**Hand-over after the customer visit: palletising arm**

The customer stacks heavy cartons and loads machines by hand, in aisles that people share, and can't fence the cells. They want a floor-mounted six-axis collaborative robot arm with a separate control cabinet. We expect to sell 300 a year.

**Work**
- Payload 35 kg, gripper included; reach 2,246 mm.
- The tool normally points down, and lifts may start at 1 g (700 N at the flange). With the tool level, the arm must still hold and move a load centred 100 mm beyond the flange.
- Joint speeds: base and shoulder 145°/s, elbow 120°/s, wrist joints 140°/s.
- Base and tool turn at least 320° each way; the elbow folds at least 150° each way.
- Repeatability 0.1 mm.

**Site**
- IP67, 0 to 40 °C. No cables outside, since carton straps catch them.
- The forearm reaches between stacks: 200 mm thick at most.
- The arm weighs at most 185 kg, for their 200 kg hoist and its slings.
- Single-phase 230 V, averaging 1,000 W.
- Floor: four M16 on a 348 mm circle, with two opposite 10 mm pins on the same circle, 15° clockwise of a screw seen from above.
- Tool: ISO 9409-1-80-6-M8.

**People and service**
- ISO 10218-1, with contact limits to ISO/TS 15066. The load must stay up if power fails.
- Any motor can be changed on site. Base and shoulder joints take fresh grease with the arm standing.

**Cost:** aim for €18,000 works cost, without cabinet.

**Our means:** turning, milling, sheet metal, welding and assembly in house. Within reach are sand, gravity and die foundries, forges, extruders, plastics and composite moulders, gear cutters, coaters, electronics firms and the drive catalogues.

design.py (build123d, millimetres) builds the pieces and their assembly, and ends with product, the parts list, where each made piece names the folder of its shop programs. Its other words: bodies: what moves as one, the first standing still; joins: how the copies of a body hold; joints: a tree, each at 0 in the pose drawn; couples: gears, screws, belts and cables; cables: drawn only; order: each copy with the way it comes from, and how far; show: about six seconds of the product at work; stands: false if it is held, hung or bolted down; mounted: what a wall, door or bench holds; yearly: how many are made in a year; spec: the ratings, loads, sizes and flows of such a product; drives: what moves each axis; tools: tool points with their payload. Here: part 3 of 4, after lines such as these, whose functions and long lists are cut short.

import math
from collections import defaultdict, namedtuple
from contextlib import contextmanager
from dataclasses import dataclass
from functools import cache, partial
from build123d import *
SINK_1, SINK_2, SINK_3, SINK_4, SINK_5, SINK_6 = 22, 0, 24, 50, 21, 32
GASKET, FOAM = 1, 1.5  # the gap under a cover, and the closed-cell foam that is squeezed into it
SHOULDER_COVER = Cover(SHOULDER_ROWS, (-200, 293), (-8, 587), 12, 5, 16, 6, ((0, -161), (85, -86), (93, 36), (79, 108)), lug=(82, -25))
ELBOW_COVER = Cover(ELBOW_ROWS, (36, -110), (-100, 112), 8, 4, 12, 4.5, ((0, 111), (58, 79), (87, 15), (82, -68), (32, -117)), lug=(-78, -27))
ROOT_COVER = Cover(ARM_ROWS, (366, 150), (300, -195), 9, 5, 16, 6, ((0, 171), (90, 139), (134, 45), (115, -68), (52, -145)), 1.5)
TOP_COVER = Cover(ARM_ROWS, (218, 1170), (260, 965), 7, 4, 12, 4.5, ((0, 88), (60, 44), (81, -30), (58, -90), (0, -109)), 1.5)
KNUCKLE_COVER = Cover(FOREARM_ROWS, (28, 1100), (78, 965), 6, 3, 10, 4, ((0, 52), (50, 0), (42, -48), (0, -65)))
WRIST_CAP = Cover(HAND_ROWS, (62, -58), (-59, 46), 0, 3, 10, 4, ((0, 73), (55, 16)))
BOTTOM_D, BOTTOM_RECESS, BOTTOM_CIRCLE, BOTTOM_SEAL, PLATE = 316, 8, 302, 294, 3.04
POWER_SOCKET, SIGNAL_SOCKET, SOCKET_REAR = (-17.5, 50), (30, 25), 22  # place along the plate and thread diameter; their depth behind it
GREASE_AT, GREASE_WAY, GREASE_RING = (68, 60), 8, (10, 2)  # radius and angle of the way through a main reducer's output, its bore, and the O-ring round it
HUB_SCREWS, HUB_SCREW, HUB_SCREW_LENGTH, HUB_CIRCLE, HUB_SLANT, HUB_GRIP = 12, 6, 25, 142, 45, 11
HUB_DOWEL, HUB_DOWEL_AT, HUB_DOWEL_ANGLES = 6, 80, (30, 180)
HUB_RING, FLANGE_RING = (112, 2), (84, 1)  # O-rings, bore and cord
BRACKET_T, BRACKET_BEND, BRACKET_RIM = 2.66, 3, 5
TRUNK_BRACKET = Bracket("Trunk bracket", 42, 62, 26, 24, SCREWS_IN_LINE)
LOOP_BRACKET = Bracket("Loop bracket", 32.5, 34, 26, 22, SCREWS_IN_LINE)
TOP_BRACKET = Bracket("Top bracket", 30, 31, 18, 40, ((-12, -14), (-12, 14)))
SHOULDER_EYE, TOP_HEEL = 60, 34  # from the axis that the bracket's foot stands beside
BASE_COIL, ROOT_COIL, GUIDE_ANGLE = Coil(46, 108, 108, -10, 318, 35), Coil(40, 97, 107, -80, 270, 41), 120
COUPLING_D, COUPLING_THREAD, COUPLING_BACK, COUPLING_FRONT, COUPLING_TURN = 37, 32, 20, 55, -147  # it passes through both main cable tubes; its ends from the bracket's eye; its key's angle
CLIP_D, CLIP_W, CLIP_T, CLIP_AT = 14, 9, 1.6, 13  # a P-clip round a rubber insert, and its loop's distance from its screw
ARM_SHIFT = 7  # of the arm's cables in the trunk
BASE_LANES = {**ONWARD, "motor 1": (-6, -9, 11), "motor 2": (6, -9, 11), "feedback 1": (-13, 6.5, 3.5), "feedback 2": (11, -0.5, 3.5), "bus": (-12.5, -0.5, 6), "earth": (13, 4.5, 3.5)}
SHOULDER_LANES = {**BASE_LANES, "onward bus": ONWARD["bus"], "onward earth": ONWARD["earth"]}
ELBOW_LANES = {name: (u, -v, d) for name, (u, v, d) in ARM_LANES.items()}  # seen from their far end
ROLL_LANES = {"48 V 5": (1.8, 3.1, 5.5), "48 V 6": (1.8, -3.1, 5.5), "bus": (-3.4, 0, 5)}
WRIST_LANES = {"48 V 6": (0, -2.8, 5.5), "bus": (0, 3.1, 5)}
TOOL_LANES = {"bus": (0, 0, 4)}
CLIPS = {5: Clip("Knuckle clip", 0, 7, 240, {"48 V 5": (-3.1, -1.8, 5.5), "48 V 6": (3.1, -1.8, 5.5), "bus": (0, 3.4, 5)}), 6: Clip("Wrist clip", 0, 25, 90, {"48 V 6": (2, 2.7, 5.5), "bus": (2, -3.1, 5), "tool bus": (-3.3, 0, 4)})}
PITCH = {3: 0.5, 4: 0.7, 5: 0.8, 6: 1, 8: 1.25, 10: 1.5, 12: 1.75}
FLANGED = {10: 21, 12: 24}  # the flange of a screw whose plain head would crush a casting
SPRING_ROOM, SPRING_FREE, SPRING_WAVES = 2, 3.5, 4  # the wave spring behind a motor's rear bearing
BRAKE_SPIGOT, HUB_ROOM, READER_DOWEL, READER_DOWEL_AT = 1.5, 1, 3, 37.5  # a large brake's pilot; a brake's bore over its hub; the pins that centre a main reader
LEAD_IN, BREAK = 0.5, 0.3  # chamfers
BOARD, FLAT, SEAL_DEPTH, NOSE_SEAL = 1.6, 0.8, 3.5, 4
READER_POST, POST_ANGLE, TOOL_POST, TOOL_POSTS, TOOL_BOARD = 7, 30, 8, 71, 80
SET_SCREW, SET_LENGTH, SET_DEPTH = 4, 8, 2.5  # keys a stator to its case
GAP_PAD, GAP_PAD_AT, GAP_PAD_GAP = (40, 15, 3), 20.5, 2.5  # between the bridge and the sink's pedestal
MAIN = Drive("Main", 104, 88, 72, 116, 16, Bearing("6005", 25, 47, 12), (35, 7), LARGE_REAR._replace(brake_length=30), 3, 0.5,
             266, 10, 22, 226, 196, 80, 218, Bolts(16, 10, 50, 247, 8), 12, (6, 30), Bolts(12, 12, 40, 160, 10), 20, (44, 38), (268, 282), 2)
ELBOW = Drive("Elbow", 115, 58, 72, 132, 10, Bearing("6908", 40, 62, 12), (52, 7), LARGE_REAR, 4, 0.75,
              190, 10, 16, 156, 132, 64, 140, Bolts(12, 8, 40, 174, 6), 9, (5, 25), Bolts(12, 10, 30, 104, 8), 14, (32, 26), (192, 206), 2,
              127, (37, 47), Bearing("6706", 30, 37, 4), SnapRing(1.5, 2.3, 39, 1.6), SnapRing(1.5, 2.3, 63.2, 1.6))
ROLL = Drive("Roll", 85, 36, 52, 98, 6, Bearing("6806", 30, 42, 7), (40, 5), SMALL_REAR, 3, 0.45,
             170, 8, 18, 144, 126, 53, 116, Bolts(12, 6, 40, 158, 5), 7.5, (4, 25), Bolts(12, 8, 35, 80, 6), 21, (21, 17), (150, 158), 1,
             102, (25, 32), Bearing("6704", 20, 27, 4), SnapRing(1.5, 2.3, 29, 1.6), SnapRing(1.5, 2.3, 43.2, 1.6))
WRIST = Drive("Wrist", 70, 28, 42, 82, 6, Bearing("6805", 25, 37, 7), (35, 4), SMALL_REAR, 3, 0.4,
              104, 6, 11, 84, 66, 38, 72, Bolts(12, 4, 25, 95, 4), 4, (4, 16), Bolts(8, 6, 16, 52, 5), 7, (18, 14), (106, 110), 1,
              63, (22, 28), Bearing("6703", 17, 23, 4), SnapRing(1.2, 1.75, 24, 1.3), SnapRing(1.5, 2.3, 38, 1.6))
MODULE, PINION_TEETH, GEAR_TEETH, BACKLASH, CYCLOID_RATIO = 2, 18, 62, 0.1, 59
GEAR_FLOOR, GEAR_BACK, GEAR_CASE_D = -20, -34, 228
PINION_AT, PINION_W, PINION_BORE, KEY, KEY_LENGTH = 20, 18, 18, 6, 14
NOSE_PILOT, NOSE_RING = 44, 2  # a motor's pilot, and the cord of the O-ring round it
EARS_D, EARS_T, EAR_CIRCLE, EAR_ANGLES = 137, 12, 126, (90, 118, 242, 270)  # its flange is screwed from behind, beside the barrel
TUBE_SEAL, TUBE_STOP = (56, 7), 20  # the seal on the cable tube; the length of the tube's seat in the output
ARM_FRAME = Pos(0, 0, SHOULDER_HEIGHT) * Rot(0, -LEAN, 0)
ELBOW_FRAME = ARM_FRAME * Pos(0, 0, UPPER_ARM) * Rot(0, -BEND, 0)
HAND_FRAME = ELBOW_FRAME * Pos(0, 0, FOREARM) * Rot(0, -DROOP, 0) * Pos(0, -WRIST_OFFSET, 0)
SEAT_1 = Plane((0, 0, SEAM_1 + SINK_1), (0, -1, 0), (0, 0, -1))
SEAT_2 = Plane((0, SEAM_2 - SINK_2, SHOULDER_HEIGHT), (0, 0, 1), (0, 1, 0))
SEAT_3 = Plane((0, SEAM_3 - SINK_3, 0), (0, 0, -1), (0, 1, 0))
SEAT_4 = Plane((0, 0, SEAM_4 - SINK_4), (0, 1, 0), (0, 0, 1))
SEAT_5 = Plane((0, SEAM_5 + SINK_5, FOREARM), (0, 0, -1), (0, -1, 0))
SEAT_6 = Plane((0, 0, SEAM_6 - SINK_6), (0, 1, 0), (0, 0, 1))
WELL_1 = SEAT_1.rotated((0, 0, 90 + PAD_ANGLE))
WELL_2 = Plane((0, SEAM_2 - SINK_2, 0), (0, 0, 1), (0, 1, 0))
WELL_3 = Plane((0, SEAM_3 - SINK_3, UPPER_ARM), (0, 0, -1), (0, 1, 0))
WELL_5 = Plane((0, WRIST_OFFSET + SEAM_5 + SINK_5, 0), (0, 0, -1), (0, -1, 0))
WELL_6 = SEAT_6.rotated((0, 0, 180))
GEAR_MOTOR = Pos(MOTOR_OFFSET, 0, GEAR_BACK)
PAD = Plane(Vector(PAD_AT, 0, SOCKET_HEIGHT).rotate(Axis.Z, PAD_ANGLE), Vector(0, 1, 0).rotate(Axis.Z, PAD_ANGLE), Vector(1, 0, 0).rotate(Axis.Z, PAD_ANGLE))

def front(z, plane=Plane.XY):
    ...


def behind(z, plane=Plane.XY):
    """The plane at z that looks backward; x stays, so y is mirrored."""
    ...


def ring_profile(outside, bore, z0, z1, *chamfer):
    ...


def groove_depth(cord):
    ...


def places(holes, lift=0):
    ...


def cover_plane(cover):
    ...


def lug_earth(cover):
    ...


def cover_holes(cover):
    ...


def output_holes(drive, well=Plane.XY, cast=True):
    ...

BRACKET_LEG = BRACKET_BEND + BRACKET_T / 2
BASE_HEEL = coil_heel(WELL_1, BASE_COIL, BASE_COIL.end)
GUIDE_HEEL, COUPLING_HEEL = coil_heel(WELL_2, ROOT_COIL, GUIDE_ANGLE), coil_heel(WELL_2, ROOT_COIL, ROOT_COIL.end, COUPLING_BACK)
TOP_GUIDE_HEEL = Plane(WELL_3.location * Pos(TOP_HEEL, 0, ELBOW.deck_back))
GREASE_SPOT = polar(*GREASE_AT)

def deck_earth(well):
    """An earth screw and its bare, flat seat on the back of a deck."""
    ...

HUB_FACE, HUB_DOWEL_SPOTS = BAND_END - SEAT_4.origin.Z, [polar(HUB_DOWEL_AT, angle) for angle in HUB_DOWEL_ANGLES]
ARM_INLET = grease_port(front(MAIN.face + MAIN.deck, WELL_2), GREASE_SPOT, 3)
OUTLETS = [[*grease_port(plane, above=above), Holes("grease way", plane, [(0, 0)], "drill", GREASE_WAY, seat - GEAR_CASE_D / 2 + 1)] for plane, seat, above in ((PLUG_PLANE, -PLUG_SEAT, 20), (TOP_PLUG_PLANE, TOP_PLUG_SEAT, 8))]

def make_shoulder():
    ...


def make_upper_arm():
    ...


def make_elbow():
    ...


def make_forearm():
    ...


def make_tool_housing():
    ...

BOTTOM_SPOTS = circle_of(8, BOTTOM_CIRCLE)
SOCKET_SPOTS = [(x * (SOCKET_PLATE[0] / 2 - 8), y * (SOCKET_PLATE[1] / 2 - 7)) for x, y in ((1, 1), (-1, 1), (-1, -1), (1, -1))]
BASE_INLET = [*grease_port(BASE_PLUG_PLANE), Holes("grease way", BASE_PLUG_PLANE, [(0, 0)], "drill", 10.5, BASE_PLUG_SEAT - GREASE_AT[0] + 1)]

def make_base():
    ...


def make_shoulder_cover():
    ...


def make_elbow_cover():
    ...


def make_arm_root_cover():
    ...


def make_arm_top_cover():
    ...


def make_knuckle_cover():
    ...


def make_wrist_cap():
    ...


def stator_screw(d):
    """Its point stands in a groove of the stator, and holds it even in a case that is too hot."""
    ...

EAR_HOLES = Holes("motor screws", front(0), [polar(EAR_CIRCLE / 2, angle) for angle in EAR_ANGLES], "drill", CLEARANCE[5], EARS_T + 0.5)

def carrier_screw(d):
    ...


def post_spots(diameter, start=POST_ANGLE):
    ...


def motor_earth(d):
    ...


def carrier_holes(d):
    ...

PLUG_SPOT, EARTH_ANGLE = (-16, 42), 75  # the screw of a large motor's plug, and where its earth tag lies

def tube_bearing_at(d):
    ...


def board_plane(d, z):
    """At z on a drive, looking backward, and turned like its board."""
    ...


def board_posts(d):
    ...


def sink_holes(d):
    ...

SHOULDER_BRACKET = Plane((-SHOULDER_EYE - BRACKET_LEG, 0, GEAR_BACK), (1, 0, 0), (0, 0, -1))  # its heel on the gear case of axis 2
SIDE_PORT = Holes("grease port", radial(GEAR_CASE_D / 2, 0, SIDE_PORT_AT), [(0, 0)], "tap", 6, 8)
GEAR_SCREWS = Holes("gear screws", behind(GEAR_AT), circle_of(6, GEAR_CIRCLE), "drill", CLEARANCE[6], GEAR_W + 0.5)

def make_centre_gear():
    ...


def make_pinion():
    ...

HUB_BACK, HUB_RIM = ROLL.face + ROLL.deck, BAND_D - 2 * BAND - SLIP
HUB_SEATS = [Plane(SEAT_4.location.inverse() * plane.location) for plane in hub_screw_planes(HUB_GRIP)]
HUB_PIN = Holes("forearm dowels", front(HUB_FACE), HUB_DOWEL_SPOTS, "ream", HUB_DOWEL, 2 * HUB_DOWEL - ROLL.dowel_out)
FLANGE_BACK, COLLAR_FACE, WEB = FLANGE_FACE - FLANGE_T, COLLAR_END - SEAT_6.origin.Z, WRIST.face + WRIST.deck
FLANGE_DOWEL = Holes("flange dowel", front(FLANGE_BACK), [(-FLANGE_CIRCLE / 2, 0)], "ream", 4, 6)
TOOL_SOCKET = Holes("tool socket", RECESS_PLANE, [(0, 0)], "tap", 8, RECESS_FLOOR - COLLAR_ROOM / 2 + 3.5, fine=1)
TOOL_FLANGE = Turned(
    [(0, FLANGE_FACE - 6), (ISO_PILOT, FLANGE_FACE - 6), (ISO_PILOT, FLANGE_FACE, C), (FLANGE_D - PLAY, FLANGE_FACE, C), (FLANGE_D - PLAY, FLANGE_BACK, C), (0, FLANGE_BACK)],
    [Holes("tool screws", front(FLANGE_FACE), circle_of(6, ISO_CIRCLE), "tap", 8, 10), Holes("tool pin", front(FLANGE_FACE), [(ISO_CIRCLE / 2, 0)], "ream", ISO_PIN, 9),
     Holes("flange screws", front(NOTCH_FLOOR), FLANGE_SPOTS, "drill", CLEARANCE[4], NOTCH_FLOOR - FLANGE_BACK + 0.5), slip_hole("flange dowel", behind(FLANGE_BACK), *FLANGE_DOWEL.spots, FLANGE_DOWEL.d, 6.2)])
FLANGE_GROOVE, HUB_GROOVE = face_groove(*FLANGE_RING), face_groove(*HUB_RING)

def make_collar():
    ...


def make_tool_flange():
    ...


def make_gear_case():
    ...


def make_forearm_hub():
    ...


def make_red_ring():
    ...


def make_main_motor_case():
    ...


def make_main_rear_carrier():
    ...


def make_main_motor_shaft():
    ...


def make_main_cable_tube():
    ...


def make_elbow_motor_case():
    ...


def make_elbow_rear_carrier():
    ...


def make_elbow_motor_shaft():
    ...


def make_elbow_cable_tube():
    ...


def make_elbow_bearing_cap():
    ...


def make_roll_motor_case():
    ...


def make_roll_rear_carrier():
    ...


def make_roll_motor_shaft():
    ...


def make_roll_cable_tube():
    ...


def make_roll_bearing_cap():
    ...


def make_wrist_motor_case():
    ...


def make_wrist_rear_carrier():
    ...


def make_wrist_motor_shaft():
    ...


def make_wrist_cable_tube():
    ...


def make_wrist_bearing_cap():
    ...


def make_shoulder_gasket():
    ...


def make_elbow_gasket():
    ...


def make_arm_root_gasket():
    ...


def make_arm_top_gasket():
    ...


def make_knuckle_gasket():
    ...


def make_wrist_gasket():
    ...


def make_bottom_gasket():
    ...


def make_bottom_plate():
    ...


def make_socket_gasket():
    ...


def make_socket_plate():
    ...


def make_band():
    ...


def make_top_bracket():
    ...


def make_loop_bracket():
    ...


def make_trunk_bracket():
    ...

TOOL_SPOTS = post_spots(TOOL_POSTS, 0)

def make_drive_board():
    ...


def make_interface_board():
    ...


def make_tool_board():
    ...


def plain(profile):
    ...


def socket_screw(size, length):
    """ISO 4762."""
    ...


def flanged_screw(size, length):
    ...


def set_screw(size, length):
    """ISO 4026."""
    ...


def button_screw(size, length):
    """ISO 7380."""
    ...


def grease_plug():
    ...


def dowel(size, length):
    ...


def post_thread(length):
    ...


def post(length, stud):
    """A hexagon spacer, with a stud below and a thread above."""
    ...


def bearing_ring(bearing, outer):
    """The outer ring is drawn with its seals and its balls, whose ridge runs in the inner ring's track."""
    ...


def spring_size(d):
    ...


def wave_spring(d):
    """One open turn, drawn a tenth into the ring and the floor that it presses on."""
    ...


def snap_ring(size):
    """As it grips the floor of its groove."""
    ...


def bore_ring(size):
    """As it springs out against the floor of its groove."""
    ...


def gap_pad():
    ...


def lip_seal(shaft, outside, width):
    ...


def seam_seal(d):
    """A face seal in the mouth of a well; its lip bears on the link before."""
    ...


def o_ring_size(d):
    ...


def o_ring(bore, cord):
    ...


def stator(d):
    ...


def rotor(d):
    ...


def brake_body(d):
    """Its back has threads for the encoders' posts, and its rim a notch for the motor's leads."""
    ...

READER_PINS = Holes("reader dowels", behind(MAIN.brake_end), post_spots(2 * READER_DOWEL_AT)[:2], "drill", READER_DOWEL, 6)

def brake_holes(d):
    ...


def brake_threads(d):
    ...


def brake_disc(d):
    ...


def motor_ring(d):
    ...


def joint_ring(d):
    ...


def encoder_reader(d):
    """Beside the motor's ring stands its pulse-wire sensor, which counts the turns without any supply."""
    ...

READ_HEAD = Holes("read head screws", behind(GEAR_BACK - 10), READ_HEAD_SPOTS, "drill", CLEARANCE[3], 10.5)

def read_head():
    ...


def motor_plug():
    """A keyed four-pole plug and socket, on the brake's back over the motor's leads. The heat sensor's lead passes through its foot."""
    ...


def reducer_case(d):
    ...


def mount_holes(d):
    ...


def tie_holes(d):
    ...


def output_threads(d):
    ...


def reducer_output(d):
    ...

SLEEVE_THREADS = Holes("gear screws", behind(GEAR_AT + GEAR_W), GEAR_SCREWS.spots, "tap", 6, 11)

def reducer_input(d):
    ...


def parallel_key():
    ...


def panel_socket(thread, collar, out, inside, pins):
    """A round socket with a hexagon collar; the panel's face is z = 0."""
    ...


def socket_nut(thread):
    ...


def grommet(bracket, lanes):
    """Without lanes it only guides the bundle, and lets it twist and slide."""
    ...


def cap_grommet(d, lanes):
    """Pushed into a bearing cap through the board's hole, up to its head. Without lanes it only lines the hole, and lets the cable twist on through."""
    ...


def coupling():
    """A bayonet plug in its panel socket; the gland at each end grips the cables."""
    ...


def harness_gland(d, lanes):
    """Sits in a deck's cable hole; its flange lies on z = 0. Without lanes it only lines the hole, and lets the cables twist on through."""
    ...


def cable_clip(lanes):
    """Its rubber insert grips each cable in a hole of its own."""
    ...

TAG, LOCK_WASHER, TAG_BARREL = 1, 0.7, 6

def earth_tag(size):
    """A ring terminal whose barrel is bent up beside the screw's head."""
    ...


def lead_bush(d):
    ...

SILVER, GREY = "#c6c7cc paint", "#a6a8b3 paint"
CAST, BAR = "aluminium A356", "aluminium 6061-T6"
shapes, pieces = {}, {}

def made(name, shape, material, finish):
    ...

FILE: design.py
def bought(name, shape, sold_as, **more):
    shapes[name], pieces[name] = shape, {"bought": sold_as, **more}
    return name


def threads(holes):
    return [{"male": False, "d": holes.d, "pitch": PITCH[holes.d], "from": list(at.position), "to": list((at * Pos(0, 0, -holes.depth)).position)} for at in places(holes)]


def thread(male, d, pitch, z0, z1):
    return {"male": male, "d": d, "pitch": pitch, "from": [0, 0, z0], "to": [0, 0, z1]}


def screw(size, length):
    return bought(f"Screw M{size}x{length}", partial(socket_screw, size, length), f"ISO4762 M{size}x{length}", finish="blackened steel")


def flange_screw(size, length):
    return bought(f"Flange screw M{size}x{length}", partial(flanged_screw, size, length), f"socket head flange screw M{size}x{length}, ribbed, 10.9", material="steel", finish="blackened steel",
                  grams=round(0.0058 * size ** 2 * (length + 2.3 * size)), threads=[thread(True, size, PITCH[size], 0, -length)])


def pin(size, length):
    return bought(f"Dowel {size}x{length}", partial(dowel, size, length), f"ISO2338 {size}x{length}")


def spacer(length, stud=6, name="Post"):
    return bought(f"{name} {length}", partial(post, length, stud), f"hexagon spacer M3 x {length}, male-female", material="brass C360", finish="brass", grams=round(0.2 * length, 1),
                  threads=[thread(True, 3, 0.5, 0, -stud), thread(False, 3, 0.5, length, length - post_thread(length))])


def bearing_rings(name, bearing):
    listed = bearing.name in ("6005", "6805")
    for ring, outer in (("inner", False), ("outer", True)):
        bought(f"{name} {ring} ring", partial(bearing_ring, bearing, outer), f"BEARING {bearing.name}" if listed else f"ball bearing {bearing.name}-2RS, {bearing.bore} x {bearing.outside} x {bearing.width}",
               **({} if listed else {"material": "steel", "finish": "steel", "grams": round((0.0031 if outer else 0.0015) * bearing.width * (bearing.outside ** 2 - bearing.bore ** 2))}))


def shaft_seal(name, *size):
    bought(name, partial(lip_seal, *size), "rotary shaft seal {} x {} x {}, FKM".format(*size), material="rubber FKM", finish="black rubber", grams=round(size[0] * size[2] / 35))


for name, shape in (("Base", make_base), ("Shoulder", make_shoulder), ("Upper arm", make_upper_arm), ("Arm root cover", make_arm_root_cover), ("Arm top cover", make_arm_top_cover),
                    ("Elbow", make_elbow), ("Forearm", make_forearm), ("Knuckle cover", make_knuckle_cover), ("Tool housing", make_tool_housing), ("Wrist cap", make_wrist_cap)):
    made(name, shape, CAST, SILVER)
made("Shoulder cover", make_shoulder_cover, CAST, GREY)
made("Elbow cover", make_elbow_cover, CAST, GREY)
for name, shape in (("Shoulder", make_shoulder_gasket), ("Elbow", make_elbow_gasket), ("Arm root", make_arm_root_gasket), ("Arm top", make_arm_top_gasket),
                    ("Knuckle", make_knuckle_gasket), ("Wrist", make_wrist_gasket), ("Bottom", make_bottom_gasket), ("Socket", make_socket_gasket)):
    made(f"{name} gasket", shape, "foam", "black rubber")
for name, case, carrier, shaft, tube in (("Main", make_main_motor_case, make_main_rear_carrier, make_main_motor_shaft, make_main_cable_tube),
                                         ("Elbow", make_elbow_motor_case, make_elbow_rear_carrier, make_elbow_motor_shaft, make_elbow_cable_tube),
                                         ("Roll", make_roll_motor_case, make_roll_rear_carrier, make_roll_motor_shaft, make_roll_cable_tube),
                                         ("Wrist", make_wrist_motor_case, make_wrist_rear_carrier, make_wrist_motor_shaft, make_wrist_cable_tube)):
    made(f"{name} motor case", case, BAR, "aluminium")
    made(f"{name} rear carrier", carrier, BAR, "aluminium")
    made(f"{name} motor shaft", shaft, "alloy steel 42CrMo4", "steel")
    made(f"{name} cable tube", tube, BAR, "aluminium")
for name, cap in (("Elbow", make_elbow_bearing_cap), ("Roll", make_roll_bearing_cap), ("Wrist", make_wrist_bearing_cap)):
    made(f"{name} bearing cap", cap, BAR, "aluminium")
made("Gear case", make_gear_case, BAR, "aluminium")
made("Centre gear", make_centre_gear, "alloy steel 42CrMo4", "steel")
made("Pinion", make_pinion, "alloy steel 42CrMo4", "steel")
made("Forearm hub", make_forearm_hub, BAR, "aluminium")
made("Red ring", make_red_ring, BAR, "#c0201e anodised aluminium")
made("Band", make_band, "stainless steel 304", "chrome")
pieces["Band"]["flexible"] = True
made("Collar", make_collar, BAR, "#55565a anodised aluminium")
made("Tool flange", make_tool_flange, "aluminium 7075-T6", "#3e3f42 anodised aluminium")
made("Bottom plate", make_bottom_plate, "aluminium 5052-H32", "aluminium")
made("Socket plate", make_socket_plate, "aluminium 5052-H32", "aluminium")
made("Top bracket", make_top_bracket, "steel DC01", "zinc steel")
made("Loop bracket", make_loop_bracket, "steel DC01", "zinc steel")
made("Trunk bracket", make_trunk_bracket, "steel DC01", "zinc steel")
made("Drive board", make_drive_board, "FR4", "green plastic")
made("Interface board", make_interface_board, "FR4", "green plastic")
made("Tool board", make_tool_board, "FR4", "green plastic")

# What each drive's bought units are, and their grams
# At full reach with 35 kg the brakes of axes 2 to 5 hold 7.6, 4.7, 0.7 and 0.4 Nm. Motor 2 then gives 9 Nm, or 14 kPa at its air gap, which a shut motor bears for long.
# The output bearing of axis 4 carries the level forearm: 420 Nm at rest, and 750 Nm with the payload lifted at 1 g.
# That of axis 3 stays within its moment while the controller keeps axis 1 under 4.5 rad/s2 at full reach; a stop by brake alone stays within its static rating.
# A wave spring's newtons stay within a tenth as the case outgrows the shaft by 0.07 mm.
Units = namedtuple("Units", "reducer ratio reducer_grams motor motor_grams brake brake_grams preload")
UNITS = {
    MAIN: Units(f"hollow cycloidal reducer 266, {CYCLOID_RATIO}:1, 1700 Nm, 3900 peak, with angular-contact output bearings and a grease way in its output", CYCLOID_RATIO, (7700, 12000, 1000), "frameless servo motor 104 x 88, 320 V, 3.5 kW, 10 Nm, to 5600 rpm", (2500, 2050), "power-off brake 96 x 30, 24 V 20 W, 12 Nm", (1200, 110), 130),
    ELBOW: Units("hollow strain wave reducer size 50, 120:1, 688 Nm, 1400 peak, with crossed roller output bearing for 759 Nm", -120, (4300, 3800, 800), "frameless servo motor 115 x 58, 320 V, 1.6 kW, 8 Nm, to 3000 rpm", (1900, 800), "power-off brake 96 x 28, 24 V 18 W, 10 Nm", (1050, 100), 170),
    ROLL: Units("hollow strain wave reducer size 40, hat type, 120:1, 382 Nm, 802 peak, with crossed roller output bearing for 849 Nm", -120, (2400, 2250, 450), "frameless servo motor 85 x 36, 48 V, 650 W, 2.1 Nm, to 3200 rpm", (640, 220), "power-off brake 70 x 18, 48 V 10 W, 2 Nm", (350, 45), 60),
    WRIST: Units("hollow strain wave reducer size 25, 120:1, 87 Nm, 140 mean, 204 peak, with crossed roller output bearing", -120, (800, 570, 130), "frameless servo motor 70 x 28, 48 V, 620 W, 1.3 Nm, to 4600 rpm", (330, 100), "power-off brake 70 x 18, 48 V 10 W, 2 Nm", (370, 45), 50),
}
for d, units in UNITS.items():
    n, bearing, motor = d.name, d.bearing, f"{units.motor}, with Pt1000 in the winding"
    bought(f"{n} reducer case", partial(reducer_case, d), units.reducer, material="steel", finish="steel", grams=units.reducer_grams[0])
    bought(f"{n} reducer output", partial(reducer_output, d), units.reducer, material="steel", finish="steel", grams=units.reducer_grams[1], threads=threads(output_threads(d)))
    bought(f"{n} reducer input", partial(reducer_input, d), units.reducer, material="steel", finish="steel", grams=units.reducer_grams[2], threads=[] if d.spline else threads(SLEEVE_THREADS))
    bought(f"{n} stator", partial(stator, d), motor, material="copper", finish="copper", grams=units.motor_grams[0])
    bought(f"{n} rotor", partial(rotor, d), motor, material="steel", finish="blackened steel", grams=units.motor_grams[1])
    bought(f"{n} brake", partial(brake_body, d), f"{units.brake}, bore {bearing.bore - 1}", material="steel", finish="zinc steel", grams=units.brake_grams[0], threads=threads(brake_threads(d)))
    bought(f"{n} brake disc", partial(brake_disc, d), f"{units.brake}, bore {bearing.bore - 1}", material="steel", finish="steel", grams=units.brake_grams[1])
    bearing_rings(f"{n} bearing", bearing)
    bought(f"{n} wave spring", partial(wave_spring, d), "wave spring for bearing preload, {} x {}, free {}, {} N at {}".format(*spring_size(d), SPRING_FREE, units.preload, SPRING_ROOM),
           material="spring steel", finish="steel", grams=round(0.005 * d.spring * (bearing.outside ** 2 - d.race ** 2) * 1.25, 1), flexible=True)
    bought(f"{n} motor encoder ring", partial(motor_ring, d), f"magnetic encoder ring, 19 bit, bore {bearing.bore - 2}", material="steel", finish="blackened steel", grams=20)
    bought(f"{n} joint encoder ring", partial(joint_ring, d), f"magnetic encoder ring, 20 bit, bore {d.ring_bore}", material="steel", finish="blackened steel", grams=30)
    bought(f"{n} encoder reader", partial(encoder_reader, d), f"absolute encoder reader for rings of {bearing.bore + 11}, 5 V, with battery-free 16 bit turn counter", material="FR4", finish="green plastic", grams=10)
    shaft_seal(f"{n} shaft seal", bearing.bore, *d.shaft_seal)
    bought(f"{n} seam seal", partial(seam_seal, d), "axial lip seal {} x {}, NBR".format(*d.seam_seal), material="rubber NBR", finish="black rubber", grams=round(d.seam_seal[0] / 8))
    bought(f"{n} lead bush", partial(lead_bush, d), f"cable grommet sleeve {d.rear.lead} x {bearing.width + 2}, silicone", material="silicone", finish="white plastic", grams=round(0.03 * bearing.width, 1))
    if d.spline:
        shaft_seal(f"{n} nose seal", *d.nose_seal, NOSE_SEAL)
        bearing_rings(f"{n} tube bearing", d.tube_bearing)
        bought(f"{n} snap ring", partial(snap_ring, d.snap_ring), f"snap ring for shafts SW {bearing.bore}", material="spring steel", finish="blackened steel",
               grams=round(0.025 * bearing.bore * d.snap_ring.wall * d.snap_ring.thickness, 1), flexible=True)
        bought(f"{n} bore snap ring", partial(bore_ring, d.bore_ring), f"snap ring for bores SB {bearing.outside}", material="spring steel", finish="blackened steel",
               grams=round(0.022 * bearing.outside * d.bore_ring.wall * d.bore_ring.thickness, 1), flexible=True)
    bought(f"{n} O-ring", partial(o_ring, *o_ring_size(d)), "ORING {}x{}".format(*o_ring_size(d)))
for name, size in (("Motor", (NOSE_PILOT, NOSE_RING)), ("Hub", HUB_RING), ("Flange", FLANGE_RING), ("Grease", GREASE_RING)):
    bought(f"{name} O-ring", partial(o_ring, *size), "ORING {}x{}".format(*size))
shaft_seal("Tube seal", MAIN.shank, *TUBE_SEAL)
bought("Read head", read_head, "absolute encoder read head, 20 bit, 5 V", material="PBT-GF30", finish="black plastic", grams=12)
bought("Motor plug", motor_plug, "keyed plug and socket, 4 poles, 600 V 40 A", material="PA6", finish="orange plastic", grams=18)
bought("Key", parallel_key, f"parallel key DIN 6885 A {KEY} x {KEY} x {KEY_LENGTH}", material="steel", finish="steel", grams=4)
bought("Pinion washer", partial(plain, ring_profile(22, 6.6, 0, 2)), "large washer DIN 440, 6.6 x 22 x 2", material="steel", finish="zinc steel", grams=5)
bought("Grease plug", grease_plug, "screw plug M12 x 1.5 with captive seal", material="steel", finish="blackened steel", grams=12, threads=[thread(True, 12, ARM_INLET[1].fine, 0, -10)])
bought("Port plug", partial(set_screw, 6, 6), "ISO4026 M6x6")
bought("Stator screw", partial(set_screw, SET_SCREW, SET_LENGTH), f"ISO4026 M{SET_SCREW}x{SET_LENGTH}")
for name, shape, lanes, hole in (("Base grommet", partial(grommet, TRUNK_BRACKET), BASE_LANES, TRUNK_BRACKET.eye), ("Shoulder grommet", partial(grommet, TRUNK_BRACKET), SHOULDER_LANES, TRUNK_BRACKET.eye),
                                 ("Loop guide", partial(grommet, LOOP_BRACKET), {}, LOOP_BRACKET.eye), ("Top guide", partial(grommet, TOP_BRACKET), {}, TOP_BRACKET.eye),
                                 *((f"{d.name} grommet", partial(cap_grommet, d), lanes, d.rear.grip) for d, lanes in ((ELBOW, ELBOW_LANES), (ROLL, ROLL_LANES), (WRIST, WRIST_LANES))),
                                 ("Tool guide", partial(cap_grommet, WRIST), {}, WRIST.rear.grip),
                                 ("Roll gland", partial(harness_gland, ROLL), {}, ROLL.tube[0]), ("Wrist gland", partial(harness_gland, WRIST), {}, WRIST.tube[0]), ("Tool gland", partial(harness_gland, WRIST), TOOL_LANES, WRIST.tube[0])):
    bought(name, partial(shape, lanes), f"split clamp grommet {hole}, {len(lanes)}-way" if lanes else f"open grommet sleeve {hole}", material="rubber NBR", finish="black rubber", grams=round(hole / (7 if lanes else 20)))
for clip in CLIPS.values():
    bought(clip.name, partial(cable_clip, clip.lanes), "P-clip {} with a split rubber insert for cables of {}, {} and {}".format(CLIP_D, *(lane[2] for lane in clip.lanes.values())), material="PA6", finish="black plastic", grams=2)
bought("Harness coupling", coupling, f"keyed bayonet plug and panel socket M{COUPLING_THREAD}, with cable glands; 11 poles 600 V 30 A, 11 poles 60 V 7 A", material="aluminium", finish="chrome", grams=110, threads=[thread(True, COUPLING_THREAD, 1.5, 0, 12)])
bought("Coupling nut", partial(socket_nut, COUPLING_THREAD), f"ring nut M{COUPLING_THREAD} x 1.5", material="brass C360", finish="chrome", grams=COUPLING_THREAD // 2, threads=[thread(False, COUPLING_THREAD, 1.5, 0, -5)])
bought("Gap pad", gap_pad, "self-adhesive thermal gap pad {} x {} x {}, 5 W/mK, insulating".format(*GAP_PAD), material="silicone", finish="blue rubber", grams=5)
bought("Tool socket", partial(panel_socket, 8, 11, 6, 10.5, 8), "panel socket M8 with O-ring, 8 pins, 30 V 1.5 A, IP67", material="brass C360", finish="chrome", grams=8, threads=[thread(True, 8, TOOL_SOCKET.fine, 0, -10.5)])
for name, (_, size), pins, rating, grams in (("Power", POWER_SOCKET, 19, "600 V 40 A for 1.5 to 4 mm2, four of them earth", 330), ("Signal", SIGNAL_SOCKET, 17, "60 V 7 A", 70)):
    bought(f"{name} socket", partial(panel_socket, size, 0.9 * size + 12, 24, SOCKET_REAR, pins), f"panel socket M{size} with O-ring, {pins} poles {rating}, IP67", material="zinc", finish="chrome", grams=grams, threads=[thread(True, size, 1.5, 0, -SOCKET_REAR)])
    bought(f"{name} socket nut", partial(socket_nut, size), f"ring nut M{size} x 1.5", material="brass C360", finish="chrome", grams=size // 2, threads=[thread(False, size, 1.5, 0, -5)])
bought("Hub screw", partial(socket_screw, HUB_SCREW, HUB_SCREW_LENGTH), f"ISO4762 M{HUB_SCREW}x{HUB_SCREW_LENGTH}", finish="blackened steel")
bought("Plate screw", partial(button_screw, 5, 10), "ISO7380 M5x10")
EARTHS = {6: ("Earth tag", "Lock washer"), 4: ("Motor earth tag", "Motor lock washer")}
for size, (tag, washer) in EARTHS.items():
    bought(washer, partial(plain, ring_profile(min(2 * size, 11), size + 0.3, 0, LOCK_WASHER)), f"toothed lock washer DIN 6797 A for M{size}", material="steel", finish="zinc steel", grams=round(size ** 2 / 110, 2))
    bought(tag, partial(earth_tag, size), f"angled ring terminal M{size} for 2.5 to 6 mm2, tinned", material="copper", finish="zinc steel", grams=size / 4)

# ================================================================ putting it together
WORLD = Location()
SQUEEZED = Pos(0, 0, (GASKET - FOAM) / 2)  # a gasket is drawn at its free thickness, in the middle of its gap
placed, bodies, joins, order, copy = defaultdict(list), defaultdict(list), [], [], {}
open_groups = [order]


def way_of(frame, direction=(0, 0, 1)):
    return [round(v, 6) for v in (frame * Pos(*direction)).position - frame.position]


def point_of(frame, *point):
    return [round(v, 3) for v in (frame * Pos(*point)).position]


def place(piece, body, frames):
    names = []
    for frame in frames if isinstance(frames, list) else [frames]:
        placed[piece].append(frame)
        names.append(f"{piece}-{len(placed[piece])}")
    bodies[body] += names
    return names


def put(names, way=None, travel=150, **how):
    open_groups[-1].append({"put": names, **({"from": way, "travel": travel} if way else {}), **how})
    return names[0]


def fit(piece, body, frames, way=None, travel=150, **how):
    """Places copies of a piece on a body, as the next step of the order."""
    return put(place(piece, body, frames), way, travel, **how)


def drive_in(piece, body, frame, holes, lift=0, travel=150):
    """Screws or pins in a set of holes, along their axes."""
    return fit(piece, body, [frame * at for at in places(holes, lift)], way_of(frame * holes.plane.location), travel)


@contextmanager
def aside(name):
    """What is fitted in here is built on the bench, as a group."""
    open_groups[-1].append({"group": name, "steps": (steps := [])})
    open_groups.append(steps)
    yield
    open_groups.pop()


def fit_earth(frame, body, size=6, travel=150):
    """The toothed washer lies under the tag, and bites into bare metal."""
    tag, washer = EARTHS[size]
    fit(washer, body, frame, way_of(frame), travel)
    fit(tag, body, frame * Pos(0, 0, LOCK_WASHER), way_of(frame), travel)
    fit(screw(size, size + 4), body, frame * Pos(0, 0, LOCK_WASHER + TAG), way_of(frame), travel)


def tag_frame(holes, turn):
    return places(holes)[0] * Rot(0, 0, turn)


def eye_frame(size, heel):
    """The middle of a bracket's eye, with z away from its foot."""
    return heel * Plane((BRACKET_LEG, 0, size.eye_at), (0, 0, -1), (1, 0, 0)).location


def bolt_bracket(size, heel, body):
    fit(screw(4, 10), body, [heel * Pos(*spot, BRACKET_T) for spot in size.spots], way_of(heel))


def fit_bracket(size, heel, body, insert, section=None):
    """section: the bundle's at the eye, which turns the grommet's lanes."""
    with aside(name := f"bracket with {insert.lower()}"):
        bracket = fit(size.name, body, heel)
        joins.append([fit(insert, body, section or eye_frame(size, heel), way_of(heel, (1, 0, 0)), 20), bracket, "press"])
    put([f"@{name}"], way_of(heel))
    bolt_bracket(size, heel, body)


def place_bearing(name, frame, turning, body):
    return place(f"{name} inner ring", turning, frame) + place(f"{name} outer ring", body, frame)


def build_motor(axis, d, frame, body):
    """A motor with its brake and motor encoder, up to the reader.
    A hollow shaft's front bearing is locked in the case first; the shaft is pressed through it while a sleeve from the front bears its inner ring."""
    n, turning, ahead, astern, back = d.name, f"motor {axis}", way_of(frame), way_of(frame, (0, 0, -1)), frame * behind(d.brake_end).location
    case = copy["case", axis] = fit(f"{n} motor case", body, frame)
    copy["stator", axis] = fit(f"{n} stator", body, frame, astern)
    drive_in("Stator screw", body, frame, stator_screw(d), SET_LENGTH - SET_DEPTH - (d.barrel - d.stator) / 2, 30)
    shaft = copy["shaft", axis] = place(f"{n} motor shaft", turning, frame)[0]
    rings = [place_bearing(f"{n} bearing", frame * Pos(0, 0, z), turning, body) for z in (-d.nose, d.rear_seat - d.bearing.width)]
    if d.bore_ring:
        put(rings[0], astern)
        joins.append([fit(f"{n} bore snap ring", body, frame * Pos(0, 0, -d.nose), astern), case, "snap"])
    with aside(f"rotor {axis}"):
        put([shaft])
        copy["rotor", axis] = fit(f"{n} rotor", turning, frame, astern)
        if not d.bore_ring:
            put(rings[0], ahead, 80)
        put(rings[1], astern, 80)
    put([f"@rotor {axis}"], astern, 220)
    if d.snap_ring:
        joins.append([fit(f"{n} snap ring", turning, frame * Pos(0, 0, d.bearing_face), ahead, 80), shaft, "snap"])
    with aside(f"carrier {axis}"):
        carrier = fit(f"{n} rear carrier", body, frame)
        fit(f"{n} wave spring", body, frame * Pos(0, 0, d.rear_seat - d.bearing.width - SPRING_ROOM), ahead, 30)
    put([f"@carrier {axis}"], astern, 80)
    drive_in(screw(d.screw, carrier_screw(d)), body, frame, carrier_holes(d), travel=70)
    bush = fit(f"{n} lead bush", body, frame * Pos(0, -d.rear.lead_at), astern, 50)
    if d.mains:
        fit_earth(frame * tag_frame(motor_earth(d), EARTH_ANGLE + 90), body, 4, 60)
    seal = fit(f"{n} shaft seal", body, frame * Pos(0, 0, d.seal_at), ahead, 70)
    disc, brake = place(f"{n} brake disc", turning, frame) + place(f"{n} brake", body, frame)
    put([disc, brake], astern, 70)
    drive_in(screw(d.rear.screw, 5 * math.ceil((d.rear.brake_length + 7) / 5)), body, frame, brake_holes(d), travel=70)
    ring = fit(f"{n} motor encoder ring", turning, frame, astern, 30)
    if d.mains:
        fit("Motor plug", body, back, astern, 60)
        fit(screw(3, 10), body, back * Pos(*PLUG_SPOT, 3), astern, 60)
    fit(spacer(READER_POST), body, [back * Pos(*spot) for spot in post_spots(d.rear.circle)], astern, 60)
    if d is MAIN:
        joins.extend([fit(pin(READER_DOWEL, 16), body, frame * at, astern, 40), brake, "press"] for at in places(READER_PINS, -READER_PINS.depth))
    fit(f"{n} encoder reader", body, frame, astern, 30)
    if not d.mains:
        fit(screw(3, 6), body, [back * Pos(*spot, READER_POST + BOARD) for spot in post_spots(d.rear.circle)], astern, 30)
    joins.extend([[copy["stator", axis], case, "press"], [copy["rotor", axis], shaft, "glue"], [ring, shaft, "glue"], [seal, case, "press"], [disc, shaft, "glue"],
                  [rings[0][0], shaft, "press"], [rings[1][0], shaft, "press"], [rings[0][1], case, "glue"], [bush, carrier, "press"]])


def board_frame(d, frame):
    return frame * board_plane(d, d.board_at).location


def clip_frame(axis, d):
    """On its board."""
    clip = CLIPS[axis]
    return Pos(*board_posts(d)[clip.post], BOARD + clip.height) * Rot(0, 0, clip.turn)


def fit_board(axis, d, frame, body):
    astern, spots, board = way_of(frame, (0, 0, -1)), board_posts(d), board_frame(d, frame)
    fit(spacer(d.board_post, max(d.board_post - 4, 6)), body, [board * Pos(*spot, -d.board_post) for spot in spots], astern, 40)
    fit("Interface board" if d.mains else "Drive board", body, board, astern, 30)
    if axis in CLIPS:
        fit(spacer(CLIPS[axis].height, 5, "Pillar"), body, board * Pos(*spots.pop(CLIPS[axis].post), BOARD), astern, 30)
    fit(screw(3, 6 if d.mains else 5), body, [board * Pos(*spot, BOARD) for spot in spots], astern, 30)


def place_reducer(axis, d, seat, well, body, driven):
    copy["output", axis] = place(f"{d.name} reducer output", driven, well)[0]
    return [*place(f"{d.name} reducer case", body, seat), copy["output", axis]]


def fit_output_dowel(axis, d, well, driven):
    """It is pressed into the bare reducer, while a ring anvil reaches the back of the output, so that no bearing takes the force."""
    size = d.out.dowel
    at = well * Pos(-d.out.circle / 2, 0, d.face + d.dowel_out - 2 * size)
    joins.append([fit(pin(size, 2 * size), driven, at, way_of(well), 40), copy["output", axis], "press"])


def fit_drive_dowel(d, seat, body, reducer):
    """It is pressed into the reducer's case from behind."""
    at = seat * Pos(-d.mount.circle / 2, 0, -d.dowel_in)
    joins.append([fit(pin(d.mount.dowel, d.dowel_length), body, at, way_of(seat, (0, 0, -1)), 80), reducer[0], "press"])


def fit_joint_ring(d, seat, body):
    """The O-ring between a reducer and the flange behind it."""
    fit(f"{d.name} O-ring", body, seat * Pos(0, 0, d.plate + groove_depth(o_ring_size(d)[1]) / 2), way_of(seat), 80)


def bolt_down(axis, d, seat, body):
    put([f"@drive {axis}"], way_of(seat), 260)
    drive_in(screw(d.mount.size, d.mount.length), body, seat, mount_holes(d))


def fit_hollow_drive(axis, d, seat, well, body, driven):
    """A strain-wave drive, screwed together on the bench and slid into its link; it is changed as one unit."""
    n, ahead, astern = d.name, way_of(seat), way_of(seat, (0, 0, -1))
    with aside(f"drive {axis}"):
        build_motor(axis, d, seat, body)
        fit_joint_ring(d, seat, body)
        copy["input", axis] = fit(f"{n} reducer input", f"motor {axis}", seat, ahead, 60)
        with aside(f"reducer {axis}"):
            put(reducer := place_reducer(axis, d, seat, well, body, driven))
            fit_output_dowel(axis, d, well, driven)
            fit_drive_dowel(d, seat, body, reducer)
            seal = fit(f"{n} nose seal", driven, well * behind(d.cup + NOSE_SEAL).location, astern, 60)
        put([f"@reducer {axis}"], ahead, 70)
        drive_in(screw(*d.tie), body, seat, tie_holes(d), travel=80)
        tube = fit(f"{n} cable tube", driven, well, ahead, 260)
        ring = fit(f"{n} joint encoder ring", driven, well, astern, 30)
        with aside(f"bearing cap {axis}"):
            cap = fit(f"{n} bearing cap", body, seat)
            put(rings := place_bearing(f"{n} tube bearing", seat * Pos(0, 0, tube_bearing_at(d) - d.tube_bearing.width), driven, body), ahead, 30)
        put([f"@bearing cap {axis}"], astern, 40)
        if not d.mains:
            drive_in(screw(3, 12), body, seat, sink_holes(d), travel=40)
            joins.append([fit("Gap pad", body, board_frame(d, seat) * Pos(0, GAP_PAD_AT, -GAP_PAD_GAP / 2), astern, 30), cap, "glue"])
        fit_board(axis, d, seat, body)
        joins.append([fit(f"{n} grommet" if axis < 6 else "Tool guide", body, GRIPS[axis], astern, 10), cap, "press"])
    joins.extend([[copy["input", axis], copy["shaft", axis], "glue"], [tube, copy["output", axis], "glue"], [seal, copy["output", axis], "press"],
                  [ring, tube, "glue"], [rings[0], tube, "glue"], [rings[1], cap, "glue"]])
    bolt_down(axis, d, seat, body)
    if axis in CLIPS:
        fit(CLIPS[axis].name, body, foot := board_frame(d, seat) * clip_frame(axis, d), astern, 60)
        fit(screw(3, 6), body, foot * Pos(0, 0, CLIP_T), astern, 60)


def fit_main_drive(axis, seat, well, driven):
    """A geared drive: reducer, tube and gear case are screwed together on the bench, and come from the seam.
    The motor goes in and out alone, through the shoulder's cover opening; motor 2 comes out before motor 1."""
    d, body, motor, ahead, astern = MAIN, "shoulder", seat * GEAR_MOTOR, way_of(seat), way_of(seat, (0, 0, -1))
    with aside(f"drive {axis}"):
        with aside(f"gear case {axis}"):
            case = fit("Gear case", body, seat)
            seal = fit("Tube seal", body, seat * Pos(0, 0, GEAR_FLOOR - TUBE_SEAL[1]), ahead, 60)
            drive_in("Port plug", body, seat, SIDE_PORT, -BREAK, 30)
            fit_joint_ring(d, seat, body)
        put([f"@gear case {axis}"])
        with aside(f"reducer {axis}"):
            copy["input", axis] = place("Main reducer input", f"gear {axis}", seat)[0]
            put(reducer := [*place_reducer(axis, d, seat, well, body, driven), copy["input", axis]])
            fit_output_dowel(axis, d, well, driven)
            fit_drive_dowel(d, seat, body, reducer)
            tube = fit("Main cable tube", driven, well, astern, 160)
            copy["gear", axis] = fit("Centre gear", f"gear {axis}", seat, astern, 60)
            drive_in(screw(6, 25), f"gear {axis}", seat, GEAR_SCREWS, travel=60)
        put([f"@reducer {axis}"], ahead, 140)
        drive_in(screw(*d.tie), body, seat, tie_holes(d), travel=90)
        ring = fit("Main joint encoder ring", driven, well, astern, 30)
        fit("Read head", body, seat, astern, 30)
        drive_in(screw(3, 16), body, seat, READ_HEAD, travel=40)
        if axis == 2:
            fit_bracket(TRUNK_BRACKET, seat * SHOULDER_BRACKET.location, body, "Shoulder grommet", SHOULDER_GRIP)
    bolt_down(axis, d, seat, body)
    with aside(f"motor {axis}"):
        build_motor(axis, d, motor, body)
        fit_board(axis, d, motor, body)
        fit("Motor O-ring", body, motor * Pos(0, 0, groove_depth(NOSE_RING) / 2), ahead, 50)
        key = fit("Key", f"motor {axis}", motor, way_of(motor, (1, 0, 0)), 60)
        copy["pinion", axis] = fit("Pinion", f"motor {axis}", motor, ahead, 40)
        fit("Pinion washer", f"motor {axis}", motor * Pos(0, 0, PINION_AT + PINION_W), ahead, 20)
        fit(screw(6, 16), f"motor {axis}", motor * Pos(0, 0, PINION_AT + PINION_W + 2), ahead, 30)
    put([f"@motor {axis}"], astern, 420)
    drive_in(screw(5, 20), body, motor, EAR_HOLES._replace(plane=behind(-EARS_T)), travel=380)
    joins.extend([[seal, case, "press"], [ring, tube, "glue"], [tube, copy["output", axis], "glue"], [key, copy["shaft", axis], "press"]])


def fit_seam_seal(d, well, sink, body, link):
    joins.append([fit(f"{d.name} seam seal", body, well * Pos(0, 0, sink), way_of(well, (0, 0, -1)), 60), link, "press"])


def fit_grease_ring(well, body):
    fit("Grease O-ring", body, well * Pos(*GREASE_SPOT, MAIN.face + groove_depth(GREASE_RING[1]) / 2), way_of(well, (0, 0, -1)), 100)


def screw_to_output(d, well, body):
    drive_in((flange_screw if d.out.size in FLANGED else screw)(d.out.size, d.out.length), body, well, output_holes(d)[0], travel=220)


def fit_gland(name, seat, back, body, link):
    joins.append([fit(name, body, seat * Pos(0, 0, back), way_of(seat)), link, "press"])


def close_cover(name, gasket, cover, frame, body, way=None):
    frame *= cover_plane(cover).location
    fit(gasket, body, frame * SQUEEZED, way or way_of(frame))
    fit(name, body, frame, way or way_of(frame))
    drive_in(screw(cover.screw, cover.length), body, frame, cover_holes(cover)[1], travel=80)

SEATS = {1: SEAT_1.location, 2: SEAT_2.location, 3: ELBOW_FRAME * SEAT_3.location, 4: ELBOW_FRAME * SEAT_4.location, 5: ELBOW_FRAME * SEAT_5.location, 6: HAND_FRAME * SEAT_6.location}
WELLS = {1: WELL_1.location, 2: ARM_FRAME * WELL_2.location, 3: ARM_FRAME * WELL_3.location, 4: SEATS[4], 5: HAND_FRAME * WELL_5.location, 6: HAND_FRAME * WELL_6.location}
UP, DOWN, NEAR, FAR, ALONG = [0, 0, 1], [0, 0, -1], [0, -1, 0], [0, 1, 0], way_of(ELBOW_FRAME)
TAGS = {"base": tag_frame(deck_earth(WELL_1)[0], 0), "shoulder": tag_frame(lug_earth(SHOULDER_COVER), 180),
        "upper arm": ARM_FRAME * tag_frame(deck_earth(WELL_2)[0], 0), "elbow": ELBOW_FRAME * tag_frame(lug_earth(ELBOW_COVER), 0)}
PANEL = PAD.location * Pos(0, 0, PLATE)
TOOL_BOARD_FRAME = WELLS[6] * Pos(0, 0, WEB + TOOL_POST) * Rot(0, 0, 180)


def swung(section, pivot, angle):
    """A bundle's section after a bend about the pivot's z."""
    return pivot * Rot(0, 0, angle) * pivot.inverse() * section


def swept(section, radius, toward, angle=90):
    """The same after a bend toward that side of it; before the bend, if the angle is negative."""
    return swung(section, section * Rot(0, 0, toward) * Pos(radius, 0) * Rot(-90, 0, 0), angle)


def slid(section, frame, z):
    """A section on that frame's z axis, moved along it to z."""
    return frame * Pos(0, 0, z - (frame.inverse() * section).position.Z) * frame.inverse() * section


def twist_loop(section, well, coil, size):
    """A bundle's sections from the axis of a well round its loop, to the height of the brackets' eyes."""
    swing, eyes = (coil.inner ** 2 - coil.bend ** 2) / 2 / coil.inner, MAIN.deck_back + size.eye_at
    lead, level = math.degrees(math.atan2(swing, coil.bend)), eyes + coil.lift - coil.bend
    first, sections = well * Rot(0, 0, coil.start - lead) * Pos(coil.bend, 0, level), [slid(section, well, level)]
    slope = well * Rot(0, 0, coil.start) * Pos((coil.inner - coil.radius) / 2, 0, eyes + coil.lift / 2) * Rot(0, -math.degrees(math.atan2(coil.lift, coil.inner + coil.radius)), 0)
    for pivot, angle in ((first * Rot(-90, 0, 0), 90), (first * Pos(0, swing), 90 + lead), (slope, 180), (well, coil.end - coil.start - 180)):
        steps = math.ceil(angle / 50)
        for _ in range(steps):
            sections.append(swung(sections[-1], pivot, angle / steps))
    return sections


# The harness's sections, with z toward the tool. The trunk: from the base's bracket round its loop, up axis 1 and aside into the shoulder's bracket
TRUNK_BEND, SHOULDER_GRIP = 52, eye_frame(TRUNK_BRACKET, SEATS[2] * SHOULDER_BRACKET.location) * Rot(0, 0, -90)
SIDE_STEP = math.degrees(math.acos(1 - SHOULDER_GRIP.position.Y / 2 / TRUNK_BEND))
NECK_BEND = swept(SHOULDER_GRIP * Pos(0, 0, -4), TRUNK_BEND, -90, -SIDE_STEP)
NECK = swept(NECK_BEND, TRUNK_BEND, 90, -SIDE_STEP)
BASE_LOOP = twist_loop(NECK, WELLS[1], BASE_COIL, TRUNK_BRACKET)[::-1]
# The arm's bundle: from there through axis 2 and round its loop into the coupling; then along the upper arm and through axis 3
RISE = SHOULDER_GRIP * Pos(0, ARM_SHIFT, SHOULDER_EYE - TRUNK_BEND)
INTO_AXIS_2 = swept(RISE, TRUNK_BEND, 90)
ROOT_LOOP = twist_loop(INTO_AXIS_2, WELLS[2], ROOT_COIL, LOOP_BRACKET)
COUPLING = eye_frame(LOOP_BRACKET, ARM_FRAME * COUPLING_HEEL.location) * Rot(0, 0, COUPLING_TURN)
TOP_PIVOT = WELLS[3] * Pos(TOP_BRACKET.eye_at, 0, ELBOW.deck_back) * Rot(90, 0, 0)
TOP_BEND = Location(tuple((TOP_PIVOT * Pos(0, TOP_BRACKET.eye_at)).position), tuple(COUPLING.orientation))
INTO_AXIS_3 = swung(TOP_BEND, TOP_PIVOT, 90)
GRIPS = {3: slid(INTO_AXIS_3, SEATS[3], ELBOW.neck_end) * Rot(180, 0, 0), **{axis: SEATS[axis] * Pos(0, 0, d.neck_end) for axis, d in ((4, ROLL), (5, WRIST), (6, WRIST))}}  # the grommets in the bearing caps

with aside("pedestal"):
    fit("Base", "base", WORLD)
    fit_seam_seal(MAIN, WELLS[1], SINK_1, "base", "Base-1")
    fit_grease_ring(WELLS[1], "base")
    drive_in("Grease plug", "base", WORLD, BASE_INLET[1], travel=40)
    with aside("shoulder"):
        fit("Shoulder", "shoulder", WORLD)
        fit_main_drive(1, SEATS[1], WELLS[1], "base")
        fit_main_drive(2, SEATS[2], WELLS[2], "upper arm")
        for outlet in OUTLETS:
            drive_in("Grease plug", "shoulder", WORLD, outlet[1], travel=80)
        fit_earth(TAGS["shoulder"], "shoulder")
    put(["@shoulder"], UP)
    screw_to_output(MAIN, WELLS[1], "base")
    fit_bracket(TRUNK_BRACKET, BASE_HEEL.location, "base", "Base grommet", BASE_LOOP[0])
    fit_earth(TAGS["base"], "base")
    fit("Socket gasket", "base", front(-GASKET, PAD).location * SQUEEZED, way_of(PANEL), 40)
    with aside("sockets"):
        fit("Socket plate", "base", PAD.location)
        for name, (x, _) in (("Power", POWER_SOCKET), ("Signal", SIGNAL_SOCKET)):
            fit(f"{name} socket", "base", PANEL * Pos(x, 0), way_of(PANEL), 40)
            fit(f"{name} socket nut", "base", PANEL * Pos(x, 0, -PLATE), way_of(PANEL, (0, 0, -1)), 40)
    put(["@sockets"], way_of(PANEL), 60)
    fit("Plate screw", "base", [PANEL * Pos(*spot) for spot in SOCKET_SPOTS], way_of(PANEL), 40)
    fit("Bottom gasket", "base", behind(BOTTOM_RECESS + GASKET).location * SQUEEZED, DOWN, 30)
    fit("Bottom plate", "base", behind(BOTTOM_RECESS).location, DOWN, 30)
    fit("Plate screw", "base", [behind(BOTTOM_RECESS - PLATE).location * Pos(*spot) for spot in BOTTOM_SPOTS], DOWN, 30)
put(["@pedestal"])

with aside("upper arm"):
    fit("Upper arm", "upper arm", ARM_FRAME)
    fit_seam_seal(MAIN, WELLS[2], SINK_2, "upper arm", "Upper arm-1")
    fit_seam_seal(ELBOW, WELLS[3], SINK_3, "upper arm", "Upper arm-1")
    fit_grease_ring(WELLS[2], "upper arm")
    drive_in("Grease plug", "upper arm", ARM_FRAME, ARM_INLET[1])
put(["@upper arm"], FAR)
screw_to_output(MAIN, WELLS[2], "upper arm")
fit_bracket(LOOP_BRACKET, ARM_FRAME * GUIDE_HEEL.location, "upper arm", "Loop guide")
fit(LOOP_BRACKET.name, "upper arm", ARM_FRAME * COUPLING_HEEL.location, FAR)
bolt_bracket(LOOP_BRACKET, ARM_FRAME * COUPLING_HEEL.location, "upper arm")
fit("Harness coupling", "upper arm", COUPLING, path=[way_of(COUPLING, (0, 0, -60)), [0, 150, 0]])
fit("Coupling nut", "upper arm", COUPLING * behind(BRACKET_T / 2).location, path=[way_of(COUPLING, (0, 0, 56)), way_of(WELLS[2], (0, 60, 0)), [0, 150, 0]])
fit_earth(TAGS["upper arm"], "upper arm")

with aside("elbow"):
    fit("Elbow", "elbow", ELBOW_FRAME)
    fit_hollow_drive(3, ELBOW, SEATS[3], WELLS[3], "elbow", "upper arm")
    fit_hollow_drive(4, ROLL, SEATS[4], WELLS[4], "elbow", "forearm")
    joins.append([fit("Red ring", "elbow", ELBOW_FRAME, ALONG, 60), "Elbow-1", "glue"])
    fit_earth(TAGS["elbow"], "elbow")
put(["@elbow"], NEAR)
screw_to_output(ELBOW, WELLS[3], "upper arm")
fit_bracket(TOP_BRACKET, ARM_FRAME * TOP_GUIDE_HEEL.location, "upper arm", "Top guide")

with aside("hub"):
    fit("Forearm hub", "forearm", WELLS[4])
    fit_seam_seal(ROLL, WELLS[4], SINK_4, "forearm", "Forearm hub-1")
    joins.extend([fit(pin(HUB_DOWEL, 2 * HUB_DOWEL), "forearm", WELLS[4] * at, ALONG, 30), "Forearm hub-1", "press"] for at in places(HUB_PIN, -HUB_PIN.depth))
    fit("Hub O-ring", "forearm", WELLS[4] * Pos(0, 0, HUB_FACE - HUB_GROOVE[2] / 2), ALONG, 20)
put(["@hub"], ALONG, 80)
screw_to_output(ROLL, WELLS[4], "forearm")
fit_gland("Roll gland", SEATS[4], HUB_BACK, "forearm", "Forearm hub-1")
with aside("forearm"):
    fit("Forearm", "forearm", ELBOW_FRAME)
    fit_hollow_drive(5, WRIST, SEATS[5], WELLS[5], "forearm", "hand")
put(["@forearm"], ALONG, 80)
for seat in HUB_SEATS:
    fit("Hub screw", "forearm", WELLS[4] * seat.location, way_of(WELLS[4] * seat.location), 50)
# The band is sprung open, slid up from the wrist and closed on adhesive tape, which peels for service
joins.append([fit("Band", "forearm", ELBOW_FRAME, in_place="wound"), "Forearm hub-1", "glue"])

with aside("hand"):
    fit("Tool housing", "hand", HAND_FRAME)
    fit_seam_seal(WRIST, WELLS[5], SINK_5, "hand", "Tool housing-1")
put(["@hand"], NEAR, 60)
screw_to_output(WRIST, WELLS[5], "hand")
fit_gland("Wrist gland", SEATS[5], WRIST.deck_back, "hand", "Tool housing-1")
fit_hollow_drive(6, WRIST, SEATS[6], WELLS[6], "hand", "flange")
with aside("collar"):
    fit("Collar", "flange", WELLS[6])
    fit_seam_seal(WRIST, WELLS[6], SINK_6, "flange", "Collar-1")
    drive_in("Tool socket", "flange", WELLS[6], TOOL_SOCKET, travel=30)
put(["@collar"], DOWN, 60)
screw_to_output(WRIST, WELLS[6], "flange")
fit_gland("Tool gland", SEATS[6], WEB, "flange", "Collar-1")
fit(spacer(TOOL_POST), "flange", [TOOL_BOARD_FRAME * Pos(*spot, -TOOL_POST) for spot in TOOL_SPOTS], DOWN, 50)
fit("Tool board", "flange", TOOL_BOARD_FRAME, DOWN, 40)
fit(screw(3, 6), "flange", [TOOL_BOARD_FRAME * Pos(*spot, BOARD) for spot in TOOL_SPOTS], DOWN, 40)
joins.append([drive_in(pin(4, 12), "flange", WELLS[6], FLANGE_DOWEL, -FLANGE_DOWEL.depth, 40), "Collar-1", "press"])
fit("Flange O-ring", "flange", WELLS[6] * Pos(0, 0, FLANGE_BACK - FLANGE_GROOVE[2] / 2), DOWN, 40)
fit("Tool flange", "flange", WELLS[6], DOWN, 40)
drive_in(screw(4, 20), "flange", WELLS[6], TOOL_FLANGE.holes[2], travel=40)

close_cover("Shoulder cover", "Shoulder gasket", SHOULDER_COVER, WORLD, "shoulder")
close_cover("Arm root cover", "Arm root gasket", ROOT_COVER, ARM_FRAME, "upper arm")
close_cover("Arm top cover", "Arm top gasket", TOP_COVER, ARM_FRAME, "upper arm")
close_cover("Elbow cover", "Elbow gasket", ELBOW_COVER, ELBOW_FRAME, "elbow")
close_cover("Knuckle cover", "Knuckle gasket", KNUCKLE_COVER, ELBOW_FRAME, "forearm")
close_cover("Wrist cap", "Wrist gasket", WRIST_CAP, HAND_FRAME, "hand", UP)


# ================================================================ harness
# Rails, each fused in the cabinet, which also holds the braking resistors and the safety controller:
#   320 V link: three servo drives in the cabinet; power socket -> screened 4 x 2.5 mm2, 16 A, 38 A peak (axis 3: 1.5 mm2, 7 A, 15 A peak) -> motor plugs 1, 2 and 3 -> stators
#   48 V, 50 A: power socket -> a line of 8 x 0.75 mm2, fused at 16 A, to each of drive boards 4, 5 and 6: 15 A, 27 A peak, on four cores and four 8.5 A contacts a pole.
#     At socket and coupling the four cores of a pole share one crimp. Each board -> its stator, 13 A, 25 A peak (both rms), and its brake, 0.2 A
#   24 V, 5 A, with the CAN FD pair, two torque-off lines and the brakes' permit line: signal socket -> interface boards 1, 2 and 3, each -> its brake, 0.8 A;
#     on through drive boards 4, 5 and 6, whose 0 V is not joined to it -> tool board -> tool socket, 1 A; no 12 V setting there
#   feedback: interface boards 1, 2 and 3 -> an RS-485 pair each, 4 Mbit/s -> signal socket; it brings that axis's servo drive both angles and the winding's heat at 16 kHz
#   each encoder reader and read head: 5 V and its data from its own axis's board; each winding's Pt1000: to that board, and a hot motor or bridge is stopped like any other
#   earth: power socket -> tag in the base, and tags in shoulder, upper arm and elbow in turn; each motor cable's earth core -> its plug -> tag on that motor.
#     Each of the four has a contact of its own in the socket. Covers and plates bear on bare metal. Beyond the elbow nothing carries more than 48 V.
# A brake's plus pole is switched by the permit line, in hardware, and its minus pole by its board, which reads both ends of the coil and tries each switch alone before every start.
# A stop (SS1): the drives halt the arm and hold it; the permit line drops; only when every board reports its coil dead, and 0.2 s have passed, do both torque-off lines drop.
# If a coil stays live, the cabinet cuts the rail that feeds it, while the drives of axes 1 to 3 go on holding. Otherwise the rails stay on, so that all encoders are still read.
# To free a person, the cabinet's hold-to-run button raises the permit line alone, and one chosen brake is let off in pulses. The boards' lamps are for service, with the cover off.
# Every line is gripped on both sides of each axis that it crosses, in a hole of its own size, so that no twist reaches a plug or a tag:
#   axis 1: base grommet, shoulder grommet; axis 2: shoulder grommet, coupling; axis 3: coupling, elbow grommet; axis 4: roll grommet, knuckle clip;
#   axis 5: wrist grommet, wrist clip; axis 6: wrist clip, tool gland.
# Axes 1 and 2 each have a twist loop of a metre, for torsion cable of 360 degrees a metre; a full turn takes up 5 mm, and draws the loop in by 1.
# Through axes 4 to 6 run loose, unscreened cores in a sleeve. The coupling parts the trunk from the arm's harness, so that either is renewed alone.
# A line is threaded with its contacts crimped on, and these are then pushed into their plug. Each line is drawn as one round cable, without ties or plug housings
DRIVES = {1: MAIN, 2: MAIN, 3: ELBOW, 4: ROLL, 5: WRIST, 6: WRIST}
LINKS = ("base", "shoulder", "upper arm", "elbow", "forearm", "hand", "flange")
LINK_FRAMES = dict(zip(LINKS, (WORLD, WORLD, ARM_FRAME, ELBOW_FRAME, ELBOW_FRAME, HAND_FRAME, HAND_FRAME)))
CARRIER = {1: "shoulder", 2: "shoulder", 3: "elbow", 4: "elbow", 5: "forearm", 6: "hand"}
MOTORS = {axis: SEATS[axis] * GEAR_MOTOR if axis < 3 else SEATS[axis] for axis in DRIVES}
BOARDS = {axis: board_frame(DRIVES[axis], MOTORS[axis]) for axis in DRIVES}
BEND_RADIUS, GROMMET, OUT, IN = 3.05, BRACKET_T / 2 + 2, 1, -1  # the first in diameters; the second from a grommet's middle to its face
